**Hand-over note: plate stacker for the benchtop reader**

A screening laboratory changes plates in its microplate reader by hand all evening. It wants a dual-stack plate stacker on the reader's front: one magazine feeds unread plates, the other collects read ones. Expect 150 a year.

**Use**
- 20 plates per magazine: ANSI/SLAS, 127.76 x 85.48 x 14.35 mm, flanges 2.41, 6.10 or 7.62 mm, up to 100 g each.
- One plate fed in under 10 s.
- Nothing drops when power fails or a magazine is carried.
- A magazine put on back to front must be noticed.
- Magazines load from above, lift off without tools, and can be emptied by hand with pushes under 30 N. Their handles take a 250 N pull.
- Sample spills, 70% ethanol wiping, 10 to 40 °C.

**Room**
- At most 400 mm wide and 210 mm in front of the reader.
- A shelf hangs 700 mm above the bench; magazines must come off beneath it.
- Under 10 kg without plates.

**Reader (fixed)**
- Frame top 179 mm above the bench. In it, behind the front face: two M6 threads, 100 mm apart, 8.5 mm back; two 10 mm pins, 50 mm apart, 20.5 mm back.
- Front face: two M5 threads, 270 mm apart, 35 mm above the bench.
- The plate carrier, 132 mm wide, comes out at two points up to 190 mm apart, with the plate's centre up to 80 mm out. Carrier and plate fill the height from 13 to 32 mm above the frame top; the plate rests at 16 mm.
- The carrier is open beneath the plate over a strip 20 mm wide, from 51 mm in front of the plate's centre to 60 mm behind.
- 24 V, 2.5 A and RS-485 on a nine-pin D-sub.

**Money and maker**
Works cost below 1,900 euros. We are an instrument firm with machining, sheet metal and assembly, and regular suppliers of castings, gears, rubber, plastics, springs, weldments, extrusions, printed parts, coatings and electronics.

## Design

## What the plates and the reader demand

Twenty plates stand 20 x 14.35 = 287 mm high and weigh 2 kg, so each magazine holds about 20 N. The carrier takes a plate 179 + 16 = 195 mm above the bench. These two heights decide the layout.

| Way to feed | At the brief's limits | Verdict |
|---|---|---|
| Elevator brings each plate up to the carrier | A 287 mm stack would have to stand below a 195 mm level | Does not fit |
| Gripper takes plates from the top | Up to 287 mm of vertical travel plus a cross axis; its beam hangs over the magazines | Blocks loading and lifting off |
| Short lift takes the lowest plate from below | 64 mm of travel per magazine | Chosen |

The magazines stand side by side. One behind the other, two 94 mm magazines would put the front plate's centre at least 141 mm out, beyond the reader's 80 mm. Side by side they need 169 mm between centres, inside the reader's 190 mm.

## Holding a stack without power

Slides held shut by solenoids would drop the stack in a power cut. I use two pivoted pawls per magazine, each with two fingers under the plates' skirts. The pivot lies outside and below the fingers, so the stack's weight turns the pawl onto its stop. A spring returns it.

The finger tips stand 125.4 mm apart. They overlap a centred skirt by (127.76 - 125.4)/2 = 1.2 mm at each end. A 125.2 mm plate body passes with 0.1 mm at each end.

The actuators stay in the base, so a magazine has no plug and can be wiped all over. Four solenoids push pins up through the deck. Each lifts its pawl's tab 1.2 mm at a 4.8 mm lever, which is 14 degrees. The tips then lie 0.7 mm behind the inner face of the shaft's wall, having risen 2.6 mm on the way. The lift therefore first raises the stack 5.5 mm off the fingers.

## Taking one plate and leaving nineteen

The lift head parks with its rests 178.5 mm above the bench and its top below the floor's surface. It rises to 242.5 mm, 5.5 mm above the fingers. The pawls open, the lift sinks 15.5 mm, the pawls close above the lowest flange, and the second plate lands on them.

A plate lying loose on the head could shift by the shaft's play, 0.46 mm at each long side. A spring-loaded jaw clamps it against a front fence instead, with an estimated 6 N, still to be tested. A fixed cam keeps the jaw open over the first 18 mm of lift, which covers the carrier's seat at 16.5 mm. The deck opens it again at the top. No extra actuator is needed.

## A drive that stays where it stops

A belt would let the stack fall in a power cut. A Tr8x2 screw has a lead angle of atan(2/(π x 7)) = 5.2 degrees, below a friction angle of about 8.5 degrees, so it should lock itself. A stepper with its screw and a ball rail are bought.

The driver holds the 1.2 A, 0.4 N·m motor to 0.36 A, to limit the force at a stall. That gives 0.12 N·m and, at a screw efficiency of about 0.37, 2π x 120 x 0.37/2 = 139 N. The stack needs 20 N plus the carriage's weight.

## Magazines that people carry

Two extruded channels form the shaft, 128.4 x 86.4 mm inside, joined round a gauge by a bowed back wall and front tie. The open front lets fingers follow the plates down. The handle is a bail that folds forward, because a fixed one would block loading.

Eight corner guides, 35.5 mm high, seat the magazines. A pin 11 mm high stands in the back wall's arch at each station. A reversed magazine lands on it with its front tie, which is meant to keep it out of reach of the seat sensor, which sees 3 mm.

To empty a magazine by hand, two side grips are pressed down 6 mm, and ramps swing the pawls open. Lifting by the grips leaves them shut.

## Where spills go

A tray on each lift covers screw and motor and sheds liquid behind them, out through a slot in the chassis. A hood leads liquid from the floor's front edge past the upright circuit board.

## Materials and processes at 150 a year

| Pieces | Material | Process | What it asks |
|---|---|---|---|
| Channels | 6063-T6 | extruded, milled, anodised | one constant section, walls 3.2 and 3.8 mm |
| Deck, floor | 6061-T6 | milled, anodised | both stations in one set-up |
| Bulkhead, motor shelves, lift columns | 6061-T6 | milled | square faces for rail and screw |
| Chassis, back wall, tie, hood | 5052-H32 | laser cut, bent or rolled | reliefs, holes clear of bends |
| Band round the carrier's gap | DC01 steel | laser cut, bent, powder coated | 2 mm inside radius |
| Handle | A356 | sand cast, bored, powder coated | one parting plane, oval sections |
| Side housings, caps | PC-ABS | injection moulded | 2.2 mm skin, draft |
| Grips | acetal | injection moulded | cored oval, ribbed tongue |
| Cover, drip trays | polyurethane | vacuum cast | even walls, open ends |
| Pawls, lift heads, jaws | 303 stainless | milled | open pockets |
| Pins, pushers | 303 stainless | turned | chamfers |
| Bushes, cams | acetal | turned | simple bores |
| Corner guides | acetal | milled | round inside corner |
| Deck spacers | 6061-T6 | turned | equal lengths |
| Leaf springs of the jaws | 301 spring steel | laser cut, bent | flanges long enough to bend |
| Pawl springs | 304 stainless | coiled | clear of solid |
| Circuit board | FR4 | etched, surface mounted | latching plugs |

Cost settles the cover. An injection tool for a shell 354 mm wide has only 150 parts a year to pay for it, so the cover is cast in soft moulds. The housings and caps run at 600 a year each, are small, and carry many ribs and bosses, so they earn their tools.

Mass settles the floor. Its roughly 400,000 mm³ weigh 1.1 kg in aluminium and 3.1 kg in steel, which would take the machine past 10 kg.

Bought parts are steppers with screws, nuts, rails, solenoids, sensors, feet, socket and fasteners.

## Order of assembly

1. Rails, motors, columns, trays, heads and board go on the bulkhead, which is then screwed to the chassis and wired to the reader's socket.
2. The floor follows with solenoids and sensors, then the other harnesses and the hood.
3. Band, spacers, deck with its guides, and cover close the base.
4. Each side mechanism is built in its housing and screwed to a channel from inside. Back wall and tie join the channels, and the handle goes on last.
5. Lift heights are taught, and full stacks are cycled.

## Check against the brief

| Target | Verdict |
|---|---|
| 20 plates | Met: 292 mm above the fingers for 287 mm; a full stack raised by the lift stands 0.5 mm out at the top, still guided |
| Three flange heights | Missed: at the taught height the finger clears the edge of a 7.62 mm flange by only 0.4 mm, and by 0.1 mm if the plate lies against that end of the shaft, but ANSI/SLAS lets that flange be 0.38 mm higher. The lift must stop 1 mm lower before the pawls close; the second plate then still stands 3.4 mm above the fingers. To be tested |
| Under 10 s | Met: (64 + 15.5 + 48.5)/20 + 0.4 = 6.8 s, without ramps, for which 3.2 s remain |
| No drop without power or when carried | Missed when carried: the pawls need no power, but the smallest plate, 127.26 mm long where the fingers hold it, pushed to one end of the shaft, keeps only 0.4 mm of skirt on the far fingers, and the stack could fall on someone. Kept centred, that plate would have (127.26 - 125.4)/2 = 0.9 mm on the fingers at each end, but the model has nothing that centres it. Still to be worked out is a spring at each end of the shaft: strong enough to centre the lowest plate under a tilted full stack, yet soft enough for the lift and the hand to draw plates past it, and for the last plate, which weighs 1 N at most, to sink onto the fingers by itself. Before release, full stacks of the smallest plates must then be carried, tilted and jolted without a drop. To be tested on the lift: a greased acetal nut has less friction than assumed, and if the lift sinks, its motor needs a brake |
| Reversed magazine noticed | To be tested: the pin holds it 10.5 mm up at one corner, but it can tilt a little in its guides; how near the opposite corner then comes to the sensor has to be worked out |
| Emptying under 30 N | To be tested: estimated 23 N per grip under 2 kg |
| Handle 250 N | To be tested: the bar sees about 20 MPa, but the pivots and their screws are unproven and need a strength calculation first |
| 400 mm wide, 210 mm in front | Met: 358 and 186.5 mm |
| Shelf at 700 mm | Met: raised handle reaches 601 mm, and 637 mm as the magazine leaves its guides |
| Under 10 kg | Estimated 8.9 kg; to be weighed |
| Hand-over points | Met: 169 mm apart, 71.5 mm out |
| Carrier 132 mm wide, 13 to 32 mm up | Met: 1.3 mm a side between the pushers; the gap runs from 8 to 41 mm |
| Open strip in the carrier | Met: the head is 17 mm wide and reaches 47.5 mm forward, its jaw 58.9 mm back, within 20, 51 and 60 mm |
| Reader's threads and pins | Met: holes and slots in floor and rear wall match them; the two M5 and two M6 screws aren't in the parts list yet. The M6 need button heads, 3.3 mm high, as the carrier passes 5 mm above the floor |
| Loaded from above, off without tools | Met: open top; only guides and weight hold a magazine |
| 24 V, 2.5 A | To be tested: four 12 W solenoids together take 2 A; a current budget must show that motors, sensors and board manage on the other 0.5 A |
| Spills, ethanol, 10 to 40 °C | To be tested, above all the PC-ABS housings, which ethanol can crack where screws strain them |
| 1,900 euros | Not costed, so quotes must be gathered before release; cast cover, bought drives and cam-worked jaws serve it |

Weak spots still open:
- A long-bodied plate lying off centre may be nudged by a finger tip; the centring springs must prevent this too.
- Pressing both grips releases the whole stack, so the magazine should stand over a spare plate. Pressed while it is carried, they would drop the stack: a catch that blocks them then isn't in the model yet.
- The case has no seals and relies on tray and hood; if spills still reach the board, it needs a coating.
- Bleach attacks the anodised aluminium; the laboratory must be asked whether it uses any.
- The grip's tongue may show slight sink marks where its ribs meet the oval.

design.py (build123d, millimetres) builds the pieces and their assembly, and ends with product, the parts list, where each made piece names the folder of its shop programs. Its other words: bodies: what moves as one, the first standing still; joins: how the copies of a body hold; joints: a tree, each at 0 in the pose drawn; stops: copies that meet at the end of a range; couples: gears, screws, belts and cables; followers: pushed along until they touch; springs: their two ends; order: each copy with the way it comes from, and how far; show: about six seconds of the product at work; part_of: the larger machine; carries: the load of its use; yearly: how many are made in a year; spec: the ratings, loads, sizes and flows of such a product; aside: pushed off its place meanwhile; harnesses: wires and cables with their ends, holds and runs, cut to length. Part 1 of 2:

FILE: design.py
"""Two-magazine microplate stacker for a benchtop plate reader."""
from math import acos, cos, degrees, radians, sin, tan

from build123d import *


# Magazine, about the middle of its station on the deck; sizes in x and y are from that middle
STATION = 84.5
SHAFT_X, SHAFT_Y = 64.2, 43.2  # SBS nest, 128.4 x 86.4; the length is set on a gauge
WALL, FLANGE_T, CORNER_R, FLANGE_X, MAG_H = 3.2, 3.8, 3, 45, 304
SIDE_X, SIDE_Y = SHAFT_X + WALL, SHAFT_Y + FLANGE_T
FLANGE_TIP, FLANGE_ARC, FLANGE_R = 61, 48, 80
MOUTH, MOUTH_H, HEEL, HEEL_H = 1.5, 10, 0.6, 3  # lead-ins at the top and the foot of the shaft
SHEET_X, LIFT_OFF = 63, 0.5
TIE_T, TIE_H, TIE_DIP, TIE_BOW, TIE_ANGLE = 2, 49, 16, 43.5, 47
BACK_T, BACK_H, BACK_DIP, BACK_BOW, BACK_ANGLE = 2, 278, 251, 52, 26
CUT_X, ARCH_R, ARCH_Z, BOW_FLAT = 53, 53, 5, 2.5
TIE_SCREWS = [(57.5, 45), (50.5, 11.5)]
BACK_SCREWS = [(57.5, 42.5 + 113 * i) for i in range(3)]

# Bail: each row is an oval section by x, y, its turn in plan, its width and its height
PIVOT_Z, BAIL_DOWN, BAIL_SWING, BAIL_REACH, BAIL_R = 289, 22.2, 222.7, 79, 128
BAIL = [(73.5, 11, 0, 1.5, 4), (73.5, 9.5, 0, 4.5, 12), (73.5, 6, 0, 7, 19), (73.5, 0, 0, 8, 22), (73.5, -9, 0, 8, 22), (73.8, -19, 0, 8.6, 21),
        (74, -29.5, 4, 9, 19.5), (74.8, -40, 10, 10, 18.5), (74.8, -48.6, 25, 12, 17.5), (71.2, -56, 45, 14.5, 17), (63.5, -61.8, 58, 16, 17)]
BAIL += [(BAIL_R * sin(radians(a)), BAIL_R * (1 - cos(radians(a))) - BAIL_REACH, 90 - a, 16.5 - a * a / 600, 17) for a in range(25, -1, -5)]
HUB_X, HUB_D, BUSH_D, BUSH_L, BUSH_FLANGE, BUSH_RIM, BUSH_TIGHT, PIN_D, PIN_L, PIN_PLAY = 68.7, 15, 10, 8, 1, 14, 0.08, 8, 10, 0.2
KEY_AF, KEY_DEPTH = 4, 2.5  # a key holds the pivot pin while its screw is tightened

# Side mechanism, with x from the channel's outer face
CASE_T, CASE_Y, CASE_H, CAP_H, CAP_R, SEAM, SKIN, DRAFT = 15, 33.5, 117, 149, 24, 0.5, 2.2, 2
ROOT_R = SKIN / 2  # inside corners of the mouldings
CASE_BOSSES, CAP_BOSSES = [(y, z) for y in (-26, 26) for z in (21, 102)], [(-24, 126), (24, 126)]
GRIP_AT, GRIP_R, THUMB_AT, THUMB_R = (-2, 181), 31.5, (35, 191), 8
TONGUE_X, TONGUE_T, TONGUE_Y, TONGUE_Z, RIB_W, RAMP_X, RAMP_ANGLE, GRIP_TRAVEL = 0.3, 2.1, 16.3, 16, 2, 5.6, 30, 6  # pressed down to release
SCALLOP_R, RECESS_W, RECESS_H, RECESS_Z, RECESS_DEPTH = 40, 22.5, 16, 130, 8.5  # the cap's hold for a finger
STOP_X, STOP_Z, STOP_D = 7, 39.5, 2.5
PAWL_X, PAWL_Z, PAWL_Y, PAWL_OPEN = 7.2, 3.7, 29.8, 19  # pusher and grip open it 14 degrees
PAWL_FRONT, PAWL_BACK, PAWL_FOOT, PAWL_TOP, PAWL_CHAMFER, LUG_W, TAB_X, TAB_W = 4, 10.4, 0.9, 8, 1, 10, 0.5, 9
HORN_Y, HORN_W, HORN_T, HORN_Z, HORN_BEVEL = TONGUE_Y - RIB_W / 2, 6, 2, 18, 0.8
AXLE_D, AXLE_L, AXLE_HOLE, GROOVE_Y, GROOVE_D, GROOVE_W = 3, 66.4, 3.1, 30.05, 2.3, 0.65  # DIN 6799 grooves
TIP_GAP = 125.4  # passes the longest SLAS plate body, 125.2, and holds 1.2 of each end of the skirt
FINGER_X, FINGER_BACK, FINGER_Y, FINGER_W, FINGER_Z, FINGER_SLOPE, FINGER_LAND, SILL_Z = TIP_GAP / 2 - SIDE_X, -0.3, 20, 6, 12, 1.9, 0.8, 5.5
WINDOW_W, WINDOW_H, SUNK = 10, 12, 0.3
CASE_SINK, PIVOT_SINK = 5.5 + 2 * SUNK, 2.24 * 4 + 2 * SUNK  # the heads lie below the shaft's wall
SPRING_X, SPRING_D, SPRING_SEAT, SPRING_WIRE, SPRING_Z, SPRING_L, SPRING_FREE = 5.1, 5, 5.5, 0.6, 7, 25, 32  # shuts the pawl and holds the grip up
PUSHER_X, PUSHER_D, PUSHER_HOLE, PUSHER_TRAVEL, PUSHER_LIFT = 2.4, 5, 4, 4, 1.2

# Base, in the product's frame
DECK_Z, DECK_T, DECK_X, DECK_BACK, DECK_FRONT, DECK_BOW, DECK_R, DECK_BREAK = 225, 5, 172.5, 63, -90, 6.5, 2, 0.4
WINDOW_FRONT, WINDOW_BACK, DECK_CHAMFER = (40, 18), (45, 7), 0.6  # half-width and rise of the bows that let the lift's jaws pass
SPACER_D, SPACER_SEAT, SPACER_SUNK, DOWEL_D, DOWEL_TIGHT = 10, 10.1, 1, 6, 0.03  # the spacers' seats set the deck to the floor
FLOOR_Z, FLOOR_T, FLOOR_X, FLOOR_BACK, FLOOR_FRONT = 187, 8, 168.5, 71.5, -82
TONGUE_W, TONGUE_BACK, MOUNT_HOLES = 118, 107, [(-50, 80), (50, 80)]
LOCATOR_D, LOCATOR_HOLE, LOCATOR_SLOT = 10, (-25, 92), (25, 92)  # go over the reader's two locating pins
SLOT_W, SLOT_FRONT, SLOT_BACK = 20, -51, 60.5
GUIDE_D, GUIDE_H, GUIDE_SHOULDER, GUIDE_BEVEL, GUIDE_FLAT, GUIDE_PLAY, GUIDE_LEAD, GUIDE_R = 25, 35.5, 23, 1, 9.5, 0.3, 3, 4.2
GUIDE_SCREWS = [(7, -4), (-4, 7)]
GUIDE_X, GUIDE_FRONT, GUIDE_BACK = SIDE_X + GUIDE_PLAY, -SIDE_Y - TIE_T - GUIDE_PLAY, SIDE_Y + BACK_T + GUIDE_PLAY
BAND_T, BAND_INSET, BAND_R, TAB_L, TAB_REACH = 2, 1.5, 2, 14, 16
COVER_X, COVER_FRONT, COVER_BOW, COVER_T, COVER_R, COVER_Z, COVER_SLOPE, BROW_X, RIM_X = 177, -94.5, 20.5, 4, 8, 5, 54, 174.5, 161
BASE_Z, BASE_T, BASE_X, BASE_FRONT, LEDGE_X, LEDGE_Y = COVER_Z + COVER_T, 2, 166, -80, 120, 50
EAR_X, EAR_W, EAR_H, BASE_RELIEF = COVER_X - COVER_T, 20, 24, 2 * BASE_T + 1.5
BULK_Y, BULK_T, BULK_X, NOTCH_X, NOTCH_Z = -58, 8, 145, 120, (70, 130)
UNDER_FLOOR, BASE_TOP = FLOOR_Z - FLOOR_T, BASE_Z + BASE_T
GAP = DECK_Z - DECK_T - FLOOR_Z  # the reader's plate carrier, up to 134 wide, enters here from behind at either station
PUSHER_NOSE = DECK_T + SILL_Z + PUSHER_LIFT - PUSHER_TRAVEL


def pair(x, *rest):
    return [(-x, *rest), (x, *rest)]


STATIONS = (-STATION, STATION)
DECK_SCREWS = [*pair(153.5, -69), (0, -52.5), *pair(162, 24), (0, 24)]
DECK_HOLES = pair(165, -60)
KEY_PINS = pair(STATION - 40.5, 51)  # stand in the back wall's arch; a magazine turned round lands on them with its front tie
BAND_SCREWS = [*pair(160.5, -45), *pair(160.5, 45)]
FLOOR_SCREWS = [*pair(135, 58), *pair(135, BULK_Y - BULK_T / 2)]
FLOOR_HOLES = [(s + x, y) for s in STATIONS for x, in pair(27) for y in (-33.5, 47.5)]
SIGHT_HOLES = pair(133, 7)
PLATE_SENSORS, MAG_SENSORS = pair(135, -30), pair(STATION + SIDE_X + PAWL_X, -24)  # under the plates and the pawls
PUSHERS = [(s + x, 0) for s in STATIONS for x, in pair(SIDE_X + PUSHER_X)]
GUIDES = [Location((s + x, y), turn) for s in STATIONS for x, y, turn in
          ((GUIDE_X, GUIDE_BACK, 0), (-GUIDE_X, GUIDE_BACK, 90), (-GUIDE_X, GUIDE_FRONT, 180), (GUIDE_X, GUIDE_FRONT, 270))]
BULK_SCREWS = [*pair(120, BULK_Y - BULK_T / 2), *pair(30, BULK_Y - BULK_T / 2)]
COVER_SCREWS, FEET, FOOT_H, FOOT_L = [(-40, 24.5), (35, 24.5)], [*pair(150, -70), *pair(150, 54)], 4, 16  # the screws by y and z, in both sides
READER_SLOTS, DRAINS = pair(135, 35), pair(STATION, 28)
SOCKET_X, SOCKET_Y, SOCKET_Z, BRACKET_W, BRACKET_Y, INLET_X = 5, 50, 48, 40, 37, 80  # the reader's plug lies inside the rear wall
SOCKET_SCREWS = [(SOCKET_Y, SOCKET_Z + z) for z, in pair(12.5)]

# Lift, parked, with x from the middle of its station
STROKE, SPLIT, UNDERRUN, LEAD, SPEED = 64, 48.5, 1, 2, 20  # at SPLIT the fingers face the gap above the lowest flange; mm/s
REST_Z, SEAT_DROP, BAR_W, BAR_H, CROSS_W, CROSS_Y, HEAD_FRONT, REST_BACK, CHEEK_FRONT, CHEEK_BACK = 178.5, 5.5, 8, 7, 17, 39.5, -47.5, 43.5, 30, 46.5
FENCE_Y, FENCE_H, FENCE_LEAD, LEAD_ANGLE = -42.8, 5, 3, 30  # the jaw clamps an SBS plate against this fence, in the middle of its station
SEAT_Z = REST_Z - SEAT_DROP
HEAD_SCREWS = [(0, -7), (0, -18)]
JAW_Y, JAW_Z, JAW_W, JAW_PLAY, JAW_SWING = 43, SEAT_Z - BAR_H / 2, 6, 0.2, 11.8  # 86.8 from the fence when open, 84.8 when shut
JAW_PIN, JAW_PIN_TIGHT, JAW_HOLE, JAW_WAY, TOE_WAY, TOE_STOP = 3, 0.015, 3.05, 36.5, 28.5, JAW_Z + 0.8
JAW = [(-3.5, 3), (-11, 3), (-11, 6.5), (-9.5, 6.5), (-7, 5), (0.5, 5), (1.2, 10.7), (5, 16), (7.5, 16), (3.5, 6)]  # toe and nose, from the pin
JAW += [(3.5, -13.5), (13, -13.5), (13, -15.5), (3.5, -17.5)]  # the deck meets this heel and opens the jaw at the top of the stroke
JAW += [(3.5, -42), (-9, -57), (-11, -55), (-3.5, -40)]  # the cam holds it open by this tail up to the reader's carrier
CAM_Y, CAM_D, CAMS = JAW_Y + 3.5, 10, pair(STATION, JAW_Z - 24)
CAM_L = FLOOR_BACK - BASE_T - CAM_Y
LEAF_T, LEAF_W, LEAF_R, LEAF_Z, LEAF_FREE = 0.6, 7.5, 2.5, SEAT_Z + 3, 14  # bent 14 degrees further than it sits: 6 N on the plate
LEAF = [(-23, SEAT_Z), (3, SEAT_Z), (9, LEAF_Z), (34.5, LEAF_Z)]
SCREW_Y, SCREW_L, MOTOR_W, MOTOR_L, MOTOR_PITCH, PILOT_D = -30.5, 100, 42.3, 40, 31, 22  # NEMA 17
SHELF_Z, SHELF_T, SHELF_X, SHELF_BACK, MOTOR_Z = 57, 8, 35, 6, 54
RAIL_Z, RAIL_L, RAIL_HOLES, BLOCK_H = 58, 120, [68 + 25 * i for i in range(5)], 13  # MGN12C
CARRIAGE_Z, CARRIAGE_H, CARRIAGE_W, STEM_W, STEM_FRONT, STEM_BACK, STEM_SLOT, VANE_T, VANE_H = 70, 36, 27, 14, -23, -2, (BAR_W + 0.05, 3), 2, 8
CARRIAGE_Y, CARRIAGE_MID, FORK_Y = BULK_Y + BLOCK_H, CARRIAGE_Z + CARRIAGE_H / 2, STEM_BACK - VANE_T / 2
BLOCK_SCREWS = [(x, CARRIAGE_MID + z) for x in (-10, 10) for z in (-7.5, 7.5)]
NUT_BORE, NUT_SCREWS, FORK_SCREWS = 10.5, [(0, SCREW_Y - 8), (0, SCREW_Y + 8)], pair(10.5, FORK_Y)
MOTOR_SCREWS = [(x, SCREW_Y + y) for x, in pair(MOTOR_PITCH / 2) for y, in pair(MOTOR_PITCH / 2)]
STOP_PINS = pair(STATION + 9.5, CARRIAGE_Z - UNDERRUN - DOWEL_D / 2)  # take the motor's stall
TRAY_Z, TRAY_X, TRAY_FRONT, TRAY_BACK, TRAY_T, TRAY_H, TRAY_PAD, TRAY_SCREWS = CARRIAGE_Z + CARRIAGE_H, 38, -49.3, 26, 1.5, 8, 3.5, pair(10, -40.5)
SHELF_SCREWS = pair(29.5, SHELF_Z - SHELF_T / 2)
BOARD_W, BOARD_H, BOARD_T, BOARD_Z, BOARD_GAP = 130, 80, 1.6, 100, 6
BOARD_HOLES = [(x, y) for x, in pair(BOARD_W / 2 - 5) for y, in pair(BOARD_H / 2 - 5)]
CLIP_X, CLIP_Z, PLATE_SENSOR_L, MAG_SENSOR_L, MAG_SENSOR_Z = 104, 112, 45, 60, DECK_Z - 0.1
CLIPS = pair(CLIP_X, CLIP_Z)
WIRE_SLOT_Z, LINK_SLOT_Z, STRAP_HOLES = 152, 27, pair(4.5, 41)  # a cable tie goes through the holes
HOOD_X, HOOD_T, HOOD_SCREWS, HOOD = 90, 1, pair(60, 165.5), [(BULK_Y - BULK_T, 160.5), (BULK_Y - BULK_T, 178.5), (-97, 171)]
LINK_PINS, MOTOR_PINS = ["VIN", "GND", "A", "B", "GND"], ["A2_#", "A1_#", "B1_#", "B2_#"]  # nets of the board's plugs; # is the station
STATION_PINS = ["+5V", "HOME#", "GND", "FEED#", "PLATE#", "GND", "FEED#", "MAG#", "GND", "FEED#", "SOL#"]

UP, DOWN = (Align.CENTER, Align.CENTER, Align.MIN), (Align.CENTER, Align.CENTER, Align.MAX)
CLEAR = {2.5: 2.7, 3: 3.4, 4: 4.5, 5: 5.5}


def at_stations(points):
    return [(s + x, y) for s in STATIONS for x, y in points]


def facing_back(y):
    """A plane at y whose coordinates are x and z; holes on it run toward +y."""
    return Plane.XZ.offset(-y)


def span(x0, x1, y0, y1, **how):
    with Locations((x0, y0)):
        return Rectangle(x1 - x0, y1 - y0, align=Align.MIN, **how)


def holes(plane, points, d, depth=None, sink=None):
    with Locations(plane), Locations(*points):
        CounterSinkHole(d / 2, sink / 2, depth, 90) if sink else Hole(d / 2, depth)


def blind(plane, points, d, depth):
    """Holes that start at the plane and end in the drill's point."""
    with Locations(plane), Locations(*points):
        Cylinder(d / 2, depth, align=DOWN, mode=Mode.SUBTRACT)
        with Locations((0, 0, -depth)):
            Cone(0, d / 2, 0.3 * d, align=DOWN, mode=Mode.SUBTRACT)


def tapped(plane, points, d, pitch, depth):
    blind(plane, points, d - pitch, depth + 3 * pitch)
    with Locations(plane), Locations(*points):
        Cylinder(d / 2, depth, align=DOWN, mode=Mode.SUBTRACT)


def strip(points, t, r):
    """The section of a bent sheet along the outside corners `points`, with its thickness to their left."""
    with BuildSketch() as section:
        with BuildLine():
            Polyline(*points)
            offset(amount=t, side=Side.LEFT, kind=Kind.INTERSECTION)
        make_face()
        corners = [section.vertices().sort_by_distance(p)[:2] for p in points[1:-1]]
        for (a, b), (p, q, s) in zip(corners, zip(points, points[1:], points[2:])):
            left = (Vector(q) - p).cross(Vector(s) - q).Z > 0
            for v, radius in ((a, r + t * left), (b, r + t * (not left))):
                fillet(section.vertices().sort_by_distance(v)[0], radius)
    return section.sketch


# ---------------------------------------------------------------- magazine
def channel_section():
    with BuildSketch() as section:
        span(FLANGE_X, SIDE_X, -SIDE_Y, SIDE_Y)
        fillet(section.vertices().group_by(Axis.X)[-1], CORNER_R)
        span(FLANGE_X, SHAFT_X, -SHAFT_Y, SHAFT_Y, mode=Mode.SUBTRACT)
        fillet([v for v in section.vertices() if abs(v.X - SHAFT_X) + abs(abs(v.Y) - SHAFT_Y) < 0.01], 0.5)
    return section.sketch


def flange_cut():
    with BuildSketch() as cut:
        with BuildLine():
            arc = RadiusArc((FLANGE_X, MAG_H - FLANGE_ARC), (FLANGE_TIP, MAG_H), FLANGE_R)
            Polyline(arc @ 1, (FLANGE_X, MAG_H), arc @ 0)
        make_face()
    return cut.sketch


def make_right_channel():
    with BuildPart() as channel:
        extrude(channel_section(), MAG_H)
        extrude(Plane.XZ * flange_cut(), SIDE_Y, both=True, mode=Mode.SUBTRACT)
        for end, start, flare in ((MAG_H, MAG_H - MOUTH_H, MOUTH), (0, HEEL_H, HEEL)):
            for z, more in ((start, 0), (end, flare)):
                with BuildSketch(Plane.XY.offset(z)):
                    Rectangle(2 * (SHAFT_X + more), 2 * (SHAFT_Y + more))
            loft(mode=Mode.SUBTRACT)
        with BuildSketch(Plane.YZ.offset(SHAFT_X)):
            with Locations(*pair(FINGER_Y, SILL_Z + WINDOW_H / 2)):
                RectangleRounded(WINDOW_W, WINDOW_H, 2)
        extrude(amount=WALL, mode=Mode.SUBTRACT)
        inside = Plane((SHAFT_X, 0, 0), (0, -1, 0), (-1, 0, 0))
        holes(inside, CASE_BOSSES + CAP_BOSSES, 3.2, WALL, sink=CASE_SINK)
        holes(inside, [(0, PIVOT_Z)], CLEAR[4], WALL, sink=PIVOT_SINK)
        holes(facing_back(-SIDE_Y), TIE_SCREWS, 3, FLANGE_T)
        holes(facing_back(SHAFT_Y), BACK_SCREWS, 3, FLANGE_T)
    return channel.part


def make_left_channel():
    return mirror(make_right_channel(), Plane.YZ)


def bow_radius(t, x, angle):
    """The middle radius of a bow that leaves its flat ends at x, by bends of one thickness."""
    return (x - BOW_FLAT * cos(radians(angle))) / sin(radians(angle)) - 1.5 * t


def bowed(outline, t, x, angle):
    """A sheet with flat ends on y = 0, bowed toward +y, whose outline is seen from the front."""
    with BuildLine() as path:
        flat = Line((-SHEET_X - 1, t / 2), (-x, t / 2))
        bend = JernArc(flat @ 1, flat % 1, 1.5 * t, angle)
        rise = PolarLine(bend @ 1, BOW_FLAT, angle)
        mirror([flat, bend, rise], Plane.YZ)
        JernArc(rise @ 1, rise % 1, bow_radius(t, x, angle), -2 * angle)
    seen = extrude(Plane.XZ * outline, 50, both=True, mode=Mode.PRIVATE)
    with BuildPart() as sheet:
        for edge in path.edges():
            thicken((Face.extrude(edge, (0, 0, MAG_H)) & seen).faces(), t / 2, both=True)
    return sheet.part


def dished(height, dip):
    """The outline of a sheet whose top edge dips in an arc."""
    with BuildSketch() as outline:
        with BuildLine():
            arc = ThreePointArc((-CUT_X, height), (0, dip), (CUT_X, height))
            Polyline(arc @ 1, (SHEET_X, height), (SHEET_X, LIFT_OFF), (-SHEET_X, LIFT_OFF), (-SHEET_X, height), arc @ 0)
        make_face()
        fillet([v for v in outline.vertices() if abs(v.X) > CUT_X + 1], 1.5)
    return outline.sketch


def back_outline():
    with BuildSketch() as outline:
        add(dished(BACK_H, BACK_DIP))
        with Locations((0, ARCH_Z)):
            Circle(ARCH_R, mode=Mode.SUBTRACT)
        span(-ARCH_R, ARCH_R, 0, ARCH_Z, mode=Mode.SUBTRACT)
    return outline.sketch


def make_back_wall():
    with BuildPart() as wall:
        add(bowed(back_outline(), BACK_T, BACK_BOW, BACK_ANGLE))
        holes(facing_back(0), [p for screw in BACK_SCREWS for p in pair(*screw)], CLEAR[3], BACK_T)
    return wall.part


def make_front_tie():
    with BuildPart() as tie:
        add(bowed(dished(TIE_H, TIE_DIP), TIE_T, TIE_BOW, TIE_ANGLE))
        holes(facing_back(0), [p for screw in TIE_SCREWS for p in pair(*screw)], CLEAR[3], TIE_T)
    return tie.part


def bail_casting():
    with BuildPart() as bail:
        for x, y, turn, width, height in BAIL + [(-x, y, 180 - turn, w, h) for x, y, turn, w, h in BAIL[-2::-1]]:
            with BuildSketch(Plane(Location((x, y), -turn) * Rot(X=90))):
                with BuildLine():
                    arc = EllipticalCenterArc((0, 0), width / 2, height / 2, start_angle=0, arc_size=180)
                    Line(arc @ 1, arc @ 0)
                make_face()
        loft()
        mirror(about=Plane.XY)
        with Locations(*(Plane.YZ.offset(x) for x, in pair(HUB_X + 2.5))):
            Cylinder(HUB_D / 2, 5)
    return bail.part


def make_handle():
    with BuildPart() as handle:
        add(bail_casting())
        holes(Plane.YZ, [(0, 0)], BUSH_D, 90)
    return handle.part


def make_pivot_bush():
    with BuildPart() as bush:
        Cylinder(BUSH_RIM / 2, BUSH_FLANGE, align=UP)
        Cylinder((BUSH_D + BUSH_TIGHT) / 2, BUSH_FLANGE + BUSH_L, align=UP)
        chamfer(bush.edges().sort_by(Axis.Z)[-1], 0.3)
        Hole(PIN_D / 2)
    return bush.part


def make_pivot_pin():
    with BuildPart() as pin:
        Cylinder((PIN_D - PIN_PLAY) / 2, PIN_L, align=UP)
        chamfer(pin.edges().filter_by(GeomType.CIRCLE), 0.3)
        Hole(2)
        with BuildSketch(Plane.XY.offset(PIN_L)):
            RegularPolygon(KEY_AF / 2, 6, major_radius=False)
        extrude(amount=-KEY_DEPTH, mode=Mode.SUBTRACT)
    return pin.part


# ---------------------------------------------------------------- side mechanism
def case_outline(z0, z1, inset=0, r=0):
    with BuildSketch(Plane.YZ) as outline:
        span(inset - CASE_Y, CASE_Y - inset, z0, z1 - inset)
        if r:
            fillet(outline.vertices().group_by(Axis.Y)[-1], r - inset)
    return outline.sketch


def case_room(z0, z1, r=0):
    with BuildPart() as room:
        extrude(case_outline(z0, z1, SKIN, r), CASE_T - SKIN, taper=DRAFT)
        fillet(room.edges().group_by(Axis.X)[-1].sort_by(Axis.Z)[1:None if r else -1], ROOT_R)
    return room.part


def ribs(x, *boxes):
    """Ribs (y0, y1, z0, z1) from their tips at x down to the case's outer skin."""
    for box in boxes:
        with BuildSketch(Plane.YZ.offset(x)) as tip:
            span(*box)
        extrude(tip.sketch, CASE_T - SKIN + 0.5 - x, taper=-0.6)


def bosses(points):
    with Locations(Plane.YZ), Locations(*points):
        Cone(2.9, 3.05, CASE_T - 1, align=UP)
        Cone(1.25, 1.1, CASE_T - SKIN - 0.1, align=UP, mode=Mode.SUBTRACT)


def case_ends(z0, z1):
    """What lies between the two open ends of a case, which lean in for draft."""
    with BuildSketch(Plane.YZ) as ends:
        span(-50, 50, z0, z1)
    return extrude(ends.sketch, CASE_T + 1, taper=0.6, mode=Mode.PRIVATE)


def housing_moulding():
    with BuildPart() as housing:
        extrude(case_outline(-5, CASE_H + 5), CASE_T, taper=DRAFT)
        fillet(housing.edges().group_by(Axis.X)[-1].filter_by(Axis.Z), 2.5)
        add(case_room(-10, CASE_H + 10), mode=Mode.SUBTRACT)
        add(case_ends(LIFT_OFF, CASE_H), mode=Mode.INTERSECT)
        seat, guide = SPRING_Z + SPRING_L, TONGUE_Y + 0.4
        ribs(2.9, (-4, -2.9, 13, seat + 1), (2.9, 4, 13, seat + 1))  # spring guides
        ribs(SPRING_X + SPRING_D / 2 + 0.4, (-0.55, 0.55, 13, seat + 1))
        ribs(3, (-guide - 1.2, -guide, 30, CASE_H - 4), (guide, guide + 1.2, 30, CASE_H - 4))  # tongue guides
        ribs(STOP_X - 3, (-CASE_Y + 1.5, -guide - 0.5, STOP_Z - 2.2, STOP_Z + 2.2))
        bosses(CASE_BOSSES)
    return housing.part


STOP_HEAD = -CASE_Y + 0.35


def make_side_housing():
    with BuildPart() as housing:
        add(housing_moulding())
        holes(Plane.XZ, [(PAWL_X, PAWL_Z)], AXLE_HOLE, CASE_Y + 1)
        holes(facing_back(STOP_HEAD - 0.5), [(STOP_X, STOP_Z)], STOP_D, 18, sink=6.6)
    return housing.part


def tongue_way():
    with BuildPart() as way:
        with BuildSketch(Plane.YZ):
            span(-TONGUE_Y - 3.5, TONGUE_Y + 3.5, CAP_H - 7, CAP_H + 12)
        extrude(amount=CASE_T - SKIN, taper=3)
        fillet(way.edges().group_by(Axis.X)[-1].filter_by(Axis.Z), ROOT_R)
    return way.part


def finger_recess(wall=0):
    with BuildPart() as recess:
        with BuildSketch(Plane.YZ.offset(CASE_T)):
            with Locations((0, RECESS_Z)):
                RectangleRounded(RECESS_W + 2 * wall, RECESS_H + 2 * wall, 4 + wall)
        extrude(amount=-RECESS_DEPTH - wall, taper=DRAFT)
        fillet(recess.edges().group_by(Axis.X)[0], ROOT_R + wall)
    return recess.part


def make_housing_cap():
    with BuildPart() as cap:
        extrude(case_outline(CASE_H - 5, CAP_H, r=CAP_R), CASE_T, taper=DRAFT)
        fillet(cap.edges().group_by(Axis.X)[-1].sort_by(Axis.Z)[1:], 2.5)
        add([case_room(CASE_H - 10, CAP_H, CAP_R), tongue_way()], mode=Mode.SUBTRACT)
        add(case_ends(CASE_H + SEAM, CAP_H + 5), mode=Mode.INTERSECT)
        add(finger_recess(SKIN))
        add(finger_recess(), mode=Mode.SUBTRACT)
        for side, r in ((-2, ROOT_R), (-1, ROOT_R + SKIN)):  # the recess's root and its mouth
            fillet(cap.faces().filter_by(Axis.X).sort_by(Axis.X)[side].inner_wires()[0].edges(), r)
        bosses(CAP_BOSSES)
        fillet(cap.edges().filter_by_position(Axis.X, CASE_T - SKIN - 0.05, CASE_T - 1).filter_by(Edge.is_interior), ROOT_R / 2)  # small, so that the face doesn't sink
        with Locations(Plane.YZ), Locations((0, CAP_H - GRIP_TRAVEL + SCALLOP_R)):  # room for the pressed grip
            Cone(SCALLOP_R, SCALLOP_R + 0.5, CASE_T, align=UP, mode=Mode.SUBTRACT)
    return cap.part


def grip_body(inset):
    with BuildPart() as body:
        with BuildSketch(Plane.YZ.offset(TONGUE_X)):
            with Locations(GRIP_AT):
                Circle(GRIP_R - inset)
            with Locations(THUMB_AT):
                Circle(THUMB_R - inset)
            with BuildLine():
                way = Vector(THUMB_AT) - GRIP_AT
                turn = degrees(acos((GRIP_R - THUMB_R) / way.length))
                upper, lower = (way.normalized().rotate(Axis.Z, a) for a in (turn, -turn))
                Polyline(*(side * (r - inset) + at for side, at, r in ((lower, GRIP_AT, GRIP_R), (lower, THUMB_AT, THUMB_R), (upper, THUMB_AT, THUMB_R), (upper, GRIP_AT, GRIP_R))), close=True)
            make_face()
        extrude(amount=CASE_T - TONGUE_X - inset, taper=DRAFT)
        fillet(body.edges().group_by(Axis.X)[-1], ROOT_R if inset else 3)
    return body.part


def make_right_grip():
    top, seat, rib_x = GRIP_AT[1] - 20, SPRING_Z + SPRING_L, CASE_T - SKIN - 0.8
    face = Plane.YZ.offset(TONGUE_X + TONGUE_T)
    with BuildPart() as grip:
        add(grip_body(0))
        with BuildSketch(Plane.YZ.offset(TONGUE_X)):  # the tongue
            span(-TONGUE_Y, TONGUE_Y, TONGUE_Z, top)
        extrude(amount=TONGUE_T)
        with BuildSketch(face):
            for y0, y1 in ((-TONGUE_Y, RIB_W - TONGUE_Y), (TONGUE_Y - RIB_W, TONGUE_Y)):
                span(y0, y1, TONGUE_Z, STOP_Z - STOP_D / 2 + 0.04)
                span(y0, y1, STOP_Z + STOP_D / 2 + GRIP_TRAVEL - 0.04, top)
        extrude(amount=rib_x - face.origin.X, taper=0.6)
        with BuildSketch(face):  # the spring's upper seat
            span(-2.2, 2.2, seat, seat + RIB_W)
        extrude(amount=SPRING_X + SPRING_D / 2 - face.origin.X, taper=0.6)
        roots = grip.edges().filter_by_position(Axis.X, TONGUE_X, rib_x - ROOT_R).filter_by(Edge.is_interior)
        fillet([edge for edge in roots if abs(edge.center().Z - seat) > 0.1], ROOT_R)  # the seat stays flat over the spring's end
        with BuildSketch(Plane.XZ):  # the ramps that push the pawl's horns aside
            Polygon((RAMP_X, TONGUE_Z), (CASE_T, TONGUE_Z), (CASE_T, TONGUE_Z + (CASE_T - RAMP_X) / tan(radians(RAMP_ANGLE))), align=None)
        extrude(amount=CASE_Y, both=True, mode=Mode.SUBTRACT)
        add(grip_body(SKIN), mode=Mode.SUBTRACT)
    return grip.part


def make_left_grip():
    return mirror(make_right_grip(), Plane.XZ)


def pawl_plan():
    with BuildSketch() as plan:  # a bar with two fingers and the tab that the pusher lifts
        span(PAWL_FRONT, PAWL_BACK, -PAWL_Y, PAWL_Y)
        span(TAB_X, PAWL_X, -TAB_W / 2, TAB_W / 2)
        for y, in pair(FINGER_Y):
            span(FINGER_X, PAWL_X, y - FINGER_W / 2, y + FINGER_W / 2)
        fillet([v for v in plan.vertices() if abs(v.X - PAWL_FRONT) < 0.01 and abs(v.Y) < PAWL_Y - 1], 1.6)
    return plan.sketch


def make_pawl():
    heel, tip, horn = FINGER_X + FINGER_SLOPE, FINGER_Z - FINGER_LAND, PAWL_X - HORN_T / 2
    with BuildPart() as pawl:
        extrude(pawl_plan(), FINGER_Z)
        with BuildSketch(Plane.XZ):
            Polygon((FINGER_X, FINGER_Z), (FINGER_X, tip), (heel, tip - FINGER_SLOPE), (heel, SILL_Z), (PAWL_BACK, SILL_Z), (PAWL_BACK, PAWL_TOP),
                    (FINGER_BACK, PAWL_TOP), (FINGER_BACK, FINGER_Z), align=None)
        extrude(amount=PAWL_Y, both=True, mode=Mode.INTERSECT)
        with BuildSketch(*(facing_back(y) for y, in pair(PAWL_Y - LUG_W / 2))) as lug:
            span(PAWL_FRONT, PAWL_BACK, PAWL_FOOT, SILL_Z)
            chamfer(lug.vertices().sort_by_distance((PAWL_BACK, PAWL_FOOT))[0], PAWL_CHAMFER)
        extrude(amount=LUG_W / 2, both=True)
        with BuildSketch(*(facing_back(y) for y, in pair(HORN_Y))):
            Polygon((horn, PAWL_TOP), (horn + HORN_T, PAWL_TOP), (horn + HORN_T, HORN_Z), (horn + HORN_BEVEL, HORN_Z),
                    (horn, HORN_Z - HORN_BEVEL / tan(radians(RAMP_ANGLE))), align=None)
        extrude(amount=HORN_W / 2, both=True)
        with Locations((SPRING_X, 0, SPRING_Z)):
            Cylinder(SPRING_SEAT / 2, 2, align=UP, mode=Mode.SUBTRACT)
        holes(Plane.XZ, [(PAWL_X, PAWL_Z)], AXLE_HOLE)
    return pawl.part


def make_pawl_pin():  # slips through housing and pawl
    with BuildPart() as pin:
        Cylinder(AXLE_D / 2, AXLE_L)
        chamfer(pin.edges().filter_by(GeomType.CIRCLE), 0.3)
        with Locations((0, 0, GROOVE_Y), (0, 0, -GROOVE_Y - GROOVE_W)):
            Cylinder(AXLE_D, GROOVE_W, align=UP, mode=Mode.SUBTRACT)
            Cylinder(GROOVE_D / 2, GROOVE_W, align=UP)
    return pin.part


def tube(outside, bore, length):
    with BuildPart() as part:
        Cylinder(outside / 2, length, align=UP)
        Hole(bore / 2)
    return part.part


def make_pawl_spring():
    return tube(SPRING_D, SPRING_D - 2 * SPRING_WIRE, SPRING_L)


# ---------------------------------------------------------------- deck, floor and covers
def bow_front(x, front, bow, back, r=0):
    with BuildSketch() as outline:
        with BuildLine():
            arc = ThreePointArc((-x, front), (0, front - bow), (x, front))
            Polyline(arc @ 1, (x, back), (-x, back), arc @ 0)
        make_face()
        if r:
            fillet(outline.vertices().group_by(Axis.Y)[0], r)
    return outline.sketch


def deck_window():
    half_x, half_y = SHAFT_X + GUIDE_PLAY, SHAFT_Y + GUIDE_PLAY
    with BuildSketch() as window:
        Rectangle(2 * half_x, 2 * half_y)
        with GridLocations(2 * half_x - 3, 2 * half_y - 3, 2, 2):  # corner reliefs
            Circle(2.5)
        for (x, rise), turn in ((WINDOW_FRONT, 0), (WINDOW_BACK, 180)):
            add(bow_front(x, -half_y, rise, 0), rotation=turn)
    return window.sketch


def deck_outline():
    with BuildSketch() as outline:
        add(bow_front(DECK_X, DECK_FRONT, DECK_BOW, DECK_BACK))
        fillet(outline.vertices(), DECK_R)
    return outline.sketch


GUIDE_HOLES = [tuple((place * Pos(screw)).position)[:2] for place in GUIDES for screw in GUIDE_SCREWS]


def make_deck():
    with BuildPart() as deck:
        with BuildSketch():
            add(deck_outline())
            with Locations(*pair(STATION, 0)):
                add(deck_window(), mode=Mode.SUBTRACT)
        extrude(amount=-DECK_T)
        top, under = deck.faces().sort_by(Axis.Z)[-1], deck.faces().sort_by(Axis.Z)[0]
        chamfer([edge for face in (top, under) for wire in face.inner_wires() for edge in wire.edges()] + top.outer_wire().edges(), DECK_CHAMFER)
        chamfer(deck.faces().sort_by(Axis.Z)[0].outer_wire().edges(), DECK_BREAK)
        holes(Plane.XY, DECK_SCREWS, CLEAR[4], sink=9)
        holes(Plane.XY.offset(-DECK_T), DECK_SCREWS, SPACER_SEAT, SPACER_SUNK)
        holes(Plane.XY, DECK_HOLES, CLEAR[3])
        holes(Plane.XY, KEY_PINS, DOWEL_D - DOWEL_TIGHT)
        holes(Plane.XY, GUIDE_HOLES, CLEAR[3])
        holes(Plane.XY, PUSHERS, PUSHER_HOLE)
        holes(Plane.XY, MAG_SENSORS, 9)
    return deck.part


def make_corner_guide():
    with BuildPart() as guide:
        Cylinder(GUIDE_D / 2, GUIDE_SHOULDER, align=UP)
        chamfer(guide.edges().sort_by(Axis.Z)[-1], GUIDE_BEVEL)
        Cylinder(GUIDE_D / 2 - GUIDE_BEVEL, GUIDE_H, align=UP)
        with BuildSketch(Plane.XY.offset(GUIDE_SHOULDER)):
            Rectangle(30, 30)
            span(-15, GUIDE_FLAT, -15, GUIDE_FLAT, mode=Mode.SUBTRACT)
        extrude(amount=GUIDE_H, mode=Mode.SUBTRACT)
        lead = GUIDE_LEAD / tan(radians(30))
        for z, more in ((0, 0), (GUIDE_H - lead, 0), (GUIDE_H, GUIDE_LEAD)):
            with BuildSketch(Plane.XY.offset(z)) as seat:
                span(-20, more, -20, more)
                fillet(seat.vertices().sort_by_distance((20, 20))[0], GUIDE_R + more)
        loft(ruled=True, mode=Mode.SUBTRACT)
        tapped(Plane.XY.reverse(), [(x, -y) for x, y in GUIDE_SCREWS], 3, 0.5, 9)
    return guide.part


def floor_outline():
    with BuildSketch() as outline:
        span(-FLOOR_X, FLOOR_X, FLOOR_FRONT, FLOOR_BACK)
        span(-TONGUE_W / 2, TONGUE_W / 2, 0, TONGUE_BACK)  # lies on the reader's frame
        fillet(outline.vertices(), 4.5)
        with Locations(*pair(STATION, (SLOT_FRONT + SLOT_BACK) / 2)):
            RectangleRounded(SLOT_W, SLOT_BACK - SLOT_FRONT, 5, mode=Mode.SUBTRACT)
        with Locations(LOCATOR_SLOT):
            SlotOverall(LOCATOR_D + 4, LOCATOR_D, mode=Mode.SUBTRACT)
    return outline.sketch


def make_floor():
    with BuildPart() as floor:
        extrude(floor_outline(), -FLOOR_T)
        holes(Plane.XY, FLOOR_SCREWS, CLEAR[5], sink=11.2)
        for points, d in ((FLOOR_HOLES + MOUNT_HOLES, 6.6), (SIGHT_HOLES, 16), (DECK_SCREWS, 4), (BAND_SCREWS, 3), (PLATE_SENSORS + MAG_SENSORS, 8), (PUSHERS, 12)):
            holes(Plane.XY, points, d)
        holes(Plane.XY, DECK_SCREWS, SPACER_SEAT, SPACER_SUNK)
        holes(Plane.XY, [LOCATOR_HOLE], LOCATOR_D)
    return floor.part


def make_deck_spacer():
    return tube(SPACER_D, CLEAR[4], GAP + 2 * SPACER_SUNK)


def make_pusher():
    with BuildPart() as pusher:
        Cylinder(PUSHER_D / 2, GAP - PUSHER_TRAVEL, align=UP)
        with Locations((0, 0, GAP - PUSHER_TRAVEL)):
            Cylinder(1.5, PUSHER_NOSE + PUSHER_TRAVEL, align=UP)
        fillet(pusher.edges().sort_by(Axis.Z)[-1], 1.2)
        tapped(Plane.XY.reverse(), [(0, 0)], 3, 0.5, 7)
    return pusher.part


BAND_X, BAND_H = DECK_X - BAND_INSET, GAP - 0.5


def band_plan(inset):
    return bow_front(BAND_X - inset, DECK_FRONT + BAND_INSET + inset, DECK_BOW, DECK_BACK - 1 + 2 * inset, BAND_R + BAND_T - inset)


def make_band():
    bend = BAND_R + BAND_T
    with BuildPart() as band:
        extrude(band_plan(0), BAND_H)
        extrude(band_plan(BAND_T), BAND_H, mode=Mode.SUBTRACT)
        for x, y in BAND_SCREWS:  # tabs and their reliefs
            with Locations((x, y)):
                Box(30, TAB_L + 2 * BAND_T, 2 * (bend + 1), mode=Mode.SUBTRACT)
        tab = strip([(BAND_X - TAB_REACH, 0), (BAND_X, 0), (BAND_X, 2 * bend)], BAND_T, BAND_R)
        for x, y in BAND_SCREWS:
            extrude(Location((0, y), 180 * (x < 0)) * (Plane.XZ * tab), TAB_L / 2, both=True)
        holes(Plane.XY, BAND_SCREWS, CLEAR[3], 2)
    return band.part


COVER_TOP = FLOOR_Z - 0.8


def cover_body(inset):
    """The bowed shell, with a brow that slopes down from the foot of the band."""
    run, thick = 1 / tan(radians(COVER_SLOPE)), inset / sin(radians(COVER_SLOPE))
    with BuildPart() as body:
        for z in (COVER_TOP + inset, COVER_Z):
            out = (COVER_TOP - z) * run - thick
            with BuildSketch(Plane.XY.offset(z)):
                add(bow_front(BROW_X + out, DECK_FRONT + 1 - out, DECK_BOW, 100))
        loft()
        extrude(Pos(Z=COVER_Z + inset) * bow_front(COVER_X - inset, COVER_FRONT + inset, COVER_BOW, FLOOR_BACK + inset), COVER_TOP, mode=Mode.INTERSECT)
        fillet(body.edges().filter_by(GeomType.BSPLINE).sort_by(Axis.Y)[0], COVER_R - inset)
        fillet(body.edges().filter_by(Axis.Z).group_by(Axis.Y)[0], COVER_R - inset)
        foot = body.edges().group_by(Axis.Z)[0].sort_by(Axis.Y)[:-1]
        fillet(foot, 5 - inset)
    return body.part


def make_cover():
    with BuildPart() as cover:
        add(cover_body(0))
        add(cover_body(COVER_T), mode=Mode.SUBTRACT)
        with BuildSketch() as opening:  # the rim slides under the chassis and leaves a drain along its front
            span(-RIM_X, RIM_X, BASE_FRONT - 4, 100)
            fillet(opening.vertices(), 10)
        extrude(amount=BASE_Z, mode=Mode.SUBTRACT)
        holes(Plane.YZ, COVER_SCREWS, 5)
    return cover.part


# ---------------------------------------------------------------- frame and lifts
CHASSIS = [(BASE_FRONT, BASE_Z), (FLOOR_BACK, BASE_Z), (FLOOR_BACK, UNDER_FLOOR), (LEDGE_Y, UNDER_FLOOR)]
EARS = [(-EAR_X, BASE_Z + EAR_H), (-EAR_X, BASE_Z), (EAR_X, BASE_Z), (EAR_X, BASE_Z + EAR_H)]
BRACKET = [(SOCKET_X, BRACKET_Y), (SOCKET_X, FLOOR_BACK), (SOCKET_X - BASE_RELIEF, FLOOR_BACK)]
CLINCH, STUD_D = {4: 5.4, 5: 6.4}, 4


def socket_cutout():
    with BuildSketch() as cutout:  # D-sub 9, rear mounted
        with Locations((SOCKET_Y, SOCKET_Z)):
            RectangleRounded(11.5, 19.4, 2)
    return cutout.sketch


def wall_openings():
    with BuildSketch() as openings:
        span(SOCKET_X - BASE_RELIEF, INLET_X, SOCKET_Z - BRACKET_W / 2 - 4, SOCKET_Z + BRACKET_W / 2 + 4)  # the reader's plug comes in here
        fillet(openings.vertices().group_by(Axis.X)[-1], 8)
        with Locations(*READER_SLOTS):
            SlotOverall(12, CLEAR[5], rotation=90)
    return openings.sketch


def drains():
    with BuildSketch() as slots:
        with Locations(*DRAINS):
            SlotOverall(90, 10)
    return slots.sketch


def make_chassis():
    wall, bracket = facing_back(FLOOR_BACK), Plane.YZ.offset(SOCKET_X)
    with BuildPart() as chassis:
        extrude(Plane.YZ * strip(CHASSIS, BASE_T, BASE_T), BASE_X, both=True)
        with Locations((0, FLOOR_BACK, UNDER_FLOOR)):
            Box(2 * LEDGE_X, 60, 2 * BASE_RELIEF, mode=Mode.SUBTRACT)
        extrude(wall * wall_openings(), BASE_T, mode=Mode.SUBTRACT)
        for y, z in COVER_SCREWS:
            extrude(facing_back(y) * strip(EARS, BASE_T, BASE_T), EAR_W / 2, both=True)
        extrude(drains(), BASE_TOP, mode=Mode.SUBTRACT)
        extrude(Pos(Z=SOCKET_Z) * strip(BRACKET, BASE_T, BASE_T), BRACKET_W / 2, both=True)
        extrude(bracket * socket_cutout(), -BASE_T, mode=Mode.SUBTRACT)
        holes(bracket, SOCKET_SCREWS, 3.2, 5)
        holes(Plane.YZ, COVER_SCREWS, CLINCH[4])
        holes(Plane.XY.offset(BASE_Z), BULK_SCREWS, CLEAR[4], 5)
        holes(Plane.XY.offset(BASE_Z), FEET, CLINCH[5], 5)
        holes(Plane.XY.offset(UNDER_FLOOR), FLOOR_SCREWS[:2], CLINCH[5], 5)
        holes(wall, CAMS, STUD_D, 5)
    return chassis.part


def make_board_hood():  # sheds what runs off the floor's front edge
    with BuildPart() as hood:
        extrude(Plane.YZ * strip(HOOD, HOOD_T, HOOD_T), HOOD_X, both=True)
        holes(Plane.XZ, HOOD_SCREWS, CLEAR[3])
    return hood.part


def bulkhead_outline():
    with BuildSketch() as outline:
        span(-BULK_X, BULK_X, BASE_TOP, UNDER_FLOOR)
        with Locations(*pair(BULK_X, sum(NOTCH_Z) / 2)):
            RectangleRounded(2 * (BULK_X - NOTCH_X), NOTCH_Z[1] - NOTCH_Z[0], 10, mode=Mode.SUBTRACT)
        with Locations((0, WIRE_SLOT_Z), (0, LINK_SLOT_Z)):
            SlotOverall(50, 16, mode=Mode.SUBTRACT)
    return outline.sketch


BULK_M3 = at_stations([(0, z) for z in RAIL_HOLES]) + [(x, BOARD_Z + y) for x, y in BOARD_HOLES] + CLIPS + HOOD_SCREWS


def make_bulkhead():
    with BuildPart() as bulkhead:
        extrude(facing_back(BULK_Y) * bulkhead_outline(), BULK_T)
        holes(Plane.XZ, BULK_M3, 3)
        holes(Plane.XZ, at_stations(SHELF_SCREWS) + STRAP_HOLES, CLEAR[4])
        holes(Plane.XZ, STOP_PINS, DOWEL_D - DOWEL_TIGHT)
        tapped(Plane.XY.offset(UNDER_FLOOR), FLOOR_SCREWS[2:], 5, 0.8, 10)
        tapped(Plane.XY.offset(BASE_TOP).reverse(), [(x, -y) for x, y in BULK_SCREWS], 4, 0.7, 10)
    return bulkhead.part


def motor_pocket():
    with BuildSketch() as pocket:
        with Locations((0, SCREW_Y)):
            RectangleRounded(MOTOR_W + 1.2, MOTOR_W + 1.2, 5.5)
    return pocket.sketch


def make_motor_shelf():  # milled square, so that the lead screw stands parallel to the rail
    top = Plane.XY.offset(SHELF_Z)
    with BuildPart() as shelf:
        with BuildSketch(top):
            span(-SHELF_X, SHELF_X, BULK_Y, SHELF_BACK)
        extrude(amount=-SHELF_T)
        extrude(Pos(Z=MOTOR_Z) * motor_pocket(), -SHELF_T, mode=Mode.SUBTRACT)
        holes(top, [(0, SCREW_Y)], PILOT_D + 1)
        holes(top, MOTOR_SCREWS, CLEAR[3])
        holes(top, FORK_SCREWS, 3)
        tapped(facing_back(BULK_Y), SHELF_SCREWS, 4, 0.7, 10)
    return shelf.part


STEM_TOP = SEAT_Z - BAR_H


def make_lift_column():
    with BuildPart() as column:
        with BuildSketch(facing_back(CARRIAGE_Y)):
            span(-CARRIAGE_W / 2, CARRIAGE_W / 2, CARRIAGE_Z, CARRIAGE_Z + CARRIAGE_H)
        extrude(amount=CARRIAGE_Y - STEM_FRONT)
        with BuildSketch(Plane.YZ):
            span(STEM_FRONT, STEM_BACK, CARRIAGE_Z, STEM_TOP + STEM_SLOT[1])
            span(STEM_BACK - VANE_T, STEM_BACK, CARRIAGE_Z - VANE_H, CARRIAGE_Z)  # the home flag
        extrude(amount=STEM_W / 2, both=True)
        with Locations((0, 0, STEM_TOP)):  # the slot that squares the head
            Box(STEM_SLOT[0], 60, STEM_SLOT[1], align=UP, mode=Mode.SUBTRACT)
        holes(Plane.XY.offset(CARRIAGE_Z), [(0, SCREW_Y)], NUT_BORE)
        holes(Plane.XZ, BLOCK_SCREWS, CLEAR[3])
        tapped(Plane.XY.offset(CARRIAGE_Z).reverse(), [(x, -y) for x, y in NUT_SCREWS], 3, 0.5, 7.5)
        tapped(Plane.XY.offset(STEM_TOP), HEAD_SCREWS, 3, 0.5, 8)
        tapped(Plane.XY.offset(TRAY_Z), TRAY_SCREWS, 3, 0.5, 5.5)
    return column.part


def make_drip_tray():  # rides under the floor's slot and sheds spills behind the drive; sealed to the stem with silicone
    with BuildPart() as tray:
        with BuildSketch() as plan:
            span(-TRAY_X, TRAY_X, TRAY_FRONT, TRAY_BACK)
            fillet(plan.vertices().group_by(Axis.Y)[0], TRAY_T)
        extrude(amount=TRAY_H)
        with BuildSketch(Plane.YZ):
            Polygon((TRAY_FRONT + TRAY_T, TRAY_PAD), (TRAY_BACK, TRAY_T), (TRAY_BACK, TRAY_H), (TRAY_FRONT + TRAY_T, TRAY_H), align=None)
        extrude(amount=TRAY_X - TRAY_T, both=True, mode=Mode.SUBTRACT)
        with Locations(*pair(CARRIAGE_W / 2 - 1.5, SCREW_Y)):  # meet the floor at the top of the stroke
            Box(5, 10, UNDER_FLOOR - STROKE - TRAY_Z, align=UP)
        with Locations(*TRAY_SCREWS):
            Cylinder(3.5, TRAY_PAD, align=UP)
        holes(Plane.XY, TRAY_SCREWS, CLEAR[3])
        room = MOTOR_Z + SCREW_L + UNDERRUN + 2 - TRAY_Z
        with Locations((0, SCREW_Y)):  # covers the lead screw
            Cylinder(NUT_BORE / 2 + TRAY_T, room + TRAY_T, align=UP)
            Cylinder(NUT_BORE / 2, room, align=UP, mode=Mode.SUBTRACT)
        with Locations((0, (STEM_FRONT + STEM_BACK) / 2)):
            Box(STEM_W + 0.5, STEM_BACK - STEM_FRONT + 0.5, 2 * TRAY_H, mode=Mode.SUBTRACT)
    return tray.part


def head_plan():
    with BuildSketch() as plan:
        span(-BAR_W / 2, BAR_W / 2, -CROSS_Y, CROSS_Y)
        span(-CROSS_W / 2, CROSS_W / 2, HEAD_FRONT, -CROSS_Y)
        span(-CROSS_W / 2, CROSS_W / 2, CHEEK_FRONT, CHEEK_BACK)
        fillet([v for v in plan.vertices() if abs(v.X) < BAR_W / 2 + 0.1], 3.2)
    return plan.sketch


def jaw_way(front):
    with BuildSketch() as way:
        span(-(JAW_W + JAW_PLAY) / 2, (JAW_W + JAW_PLAY) / 2, front, CHEEK_BACK + 6)
        fillet(way.vertices(), 2.2)
    return way.sketch

def make_lift_head():
    top = REST_Z + FENCE_H
    with BuildPart() as head:
        extrude(Pos(Z=STEM_TOP) * head_plan(), top - STEM_TOP)
        with BuildSketch(Plane.YZ):  # the plate's skirt lies on the rests, against the fence
            Polygon((FENCE_Y - FENCE_LEAD * tan(radians(LEAD_ANGLE)), top), (FENCE_Y, top - FENCE_LEAD), (FENCE_Y, REST_Z), (-CROSS_Y, REST_Z), (-CROSS_Y, SEAT_Z),
                    (CROSS_Y, SEAT_Z), (CROSS_Y, REST_Z), (REST_BACK, REST_Z), (REST_BACK, SEAT_Z), (CHEEK_BACK, SEAT_Z), (CHEEK_BACK, top), align=None)
        extrude(amount=CROSS_W, both=True, mode=Mode.SUBTRACT)
        for front, z in ((TOE_WAY, TOE_STOP), (JAW_WAY, STEM_TOP)):
            extrude(Pos(Z=z) * jaw_way(front), top - z, mode=Mode.SUBTRACT)
        holes(Plane.XY.offset(SEAT_Z), HEAD_SCREWS, CLEAR[3])
        holes(Plane.YZ, [(JAW_Y, JAW_Z)], JAW_PIN - JAW_PIN_TIGHT)
    return head.part


def jaw_outline():
    with BuildSketch() as outline:
        Polygon(*JAW[::-1], align=None)
        for a, b, c in zip(JAW[-1:] + JAW, JAW, JAW[1:] + JAW):
            hollow = (Vector(b) - a).cross(Vector(c) - b).Z > 0
            fillet(outline.vertices().sort_by_distance(b)[0], 2.2 if hollow else 0.6)
    return outline.sketch


def make_lift_jaw():
    with BuildPart() as jaw:
        extrude(Plane.YZ * jaw_outline(), JAW_W / 2, both=True)
        holes(Plane.YZ, [(0, 0)], JAW_HOLE)
    return jaw.part


def make_jaw_cam():
    with BuildPart() as cam:
        Cylinder(CAM_D / 2, CAM_L, align=UP)
        fillet(cam.edges().sort_by(Axis.Z)[-1], CAM_D / 2 - 1)
        tapped(Plane.XY.reverse(), [(0, 0)], STUD_D, 0.7, 10)
    return cam.part


def make_lift_leaf():
    with BuildPart() as leaf:
        extrude(Plane.YZ * strip(LEAF, LEAF_T, LEAF_R), LEAF_W / 2, both=True)
        fillet(leaf.edges().filter_by(Axis.Z), 1)
        holes(Plane.XY.offset(SEAT_Z), HEAD_SCREWS, CLEAR[3])
    return leaf.part


def make_driver_board():
    with BuildPart() as board:
        with BuildSketch():
            Rectangle(BOARD_W, BOARD_H)
        extrude(amount=BOARD_T)
        holes(Plane.XY, BOARD_HOLES, 3.2)
    return board.part


# ---------------------------------------------------------------- bought parts
def make_screw(head, d, length):
    with BuildPart() as screw:
        Cylinder(d / 2, length, align=DOWN)
        chamfer(screw.edges().sort_by(Axis.Z)[0], 0.11 * d)
        if head == "cap":
            Cylinder(0.75 * d + 0.5, d, align=UP)
        elif head == "button":
            Cylinder(0.95 * d, 0.55 * d, align=UP)
            fillet(screw.edges().sort_by(Axis.Z)[-1], 0.5 * d)
        else:
            r = 1.12 * d if head == "sunk" else 2.75
            Cone(d / 2, r, r - d / 2, align=DOWN)
        with BuildSketch(screw.faces().sort_by(Axis.Z)[-1]):
            RegularPolygon(0.36 * d, 6)
        extrude(amount=-0.4 * d, mode=Mode.SUBTRACT)
    return screw.part


def make_dowel(d, length):
    with BuildPart() as pin:
        Cylinder(d / 2, length, align=UP)
        chamfer(pin.edges().filter_by(GeomType.CIRCLE), d / 10)
    return pin.part


def make_clinch_nut(d, body):
    with BuildPart() as nut:
        Cylinder(body / 2, 2, align=UP)
        Cylinder(CLINCH[d] / 2, 0.9, align=DOWN)
        Hole(d / 2)
    return nut.part


def make_lock_nut(d, across, height):
    with BuildPart() as nut:
        with BuildSketch():
            RegularPolygon(across / 2, 6, major_radius=False)
            Circle(d / 2, mode=Mode.SUBTRACT)
        extrude(amount=height)
    return nut.part


def make_e_clip():
    with BuildPart() as clip:
        with BuildSketch():
            Circle(3)
            Circle(GROOVE_D / 2, mode=Mode.SUBTRACT)
            span(0, 3, -0.97, 0.97, mode=Mode.SUBTRACT)
        extrude(amount=0.6)
    return clip.part


def make_motor():
    with BuildPart() as motor:
        Box(MOTOR_W, MOTOR_W, MOTOR_L, align=DOWN)
        chamfer(motor.edges().filter_by(Axis.Z), 4)
        Cylinder(PILOT_D / 2, 2, align=UP)
        with Locations((MOTOR_W / 2 + 2.5, 0, 5 - MOTOR_L)):
            Box(5, 16, 8)
        with GridLocations(MOTOR_PITCH, MOTOR_PITCH, 2, 2):
            Hole(1.5, 4.5)
        Hole(4, 20)
    return motor.part
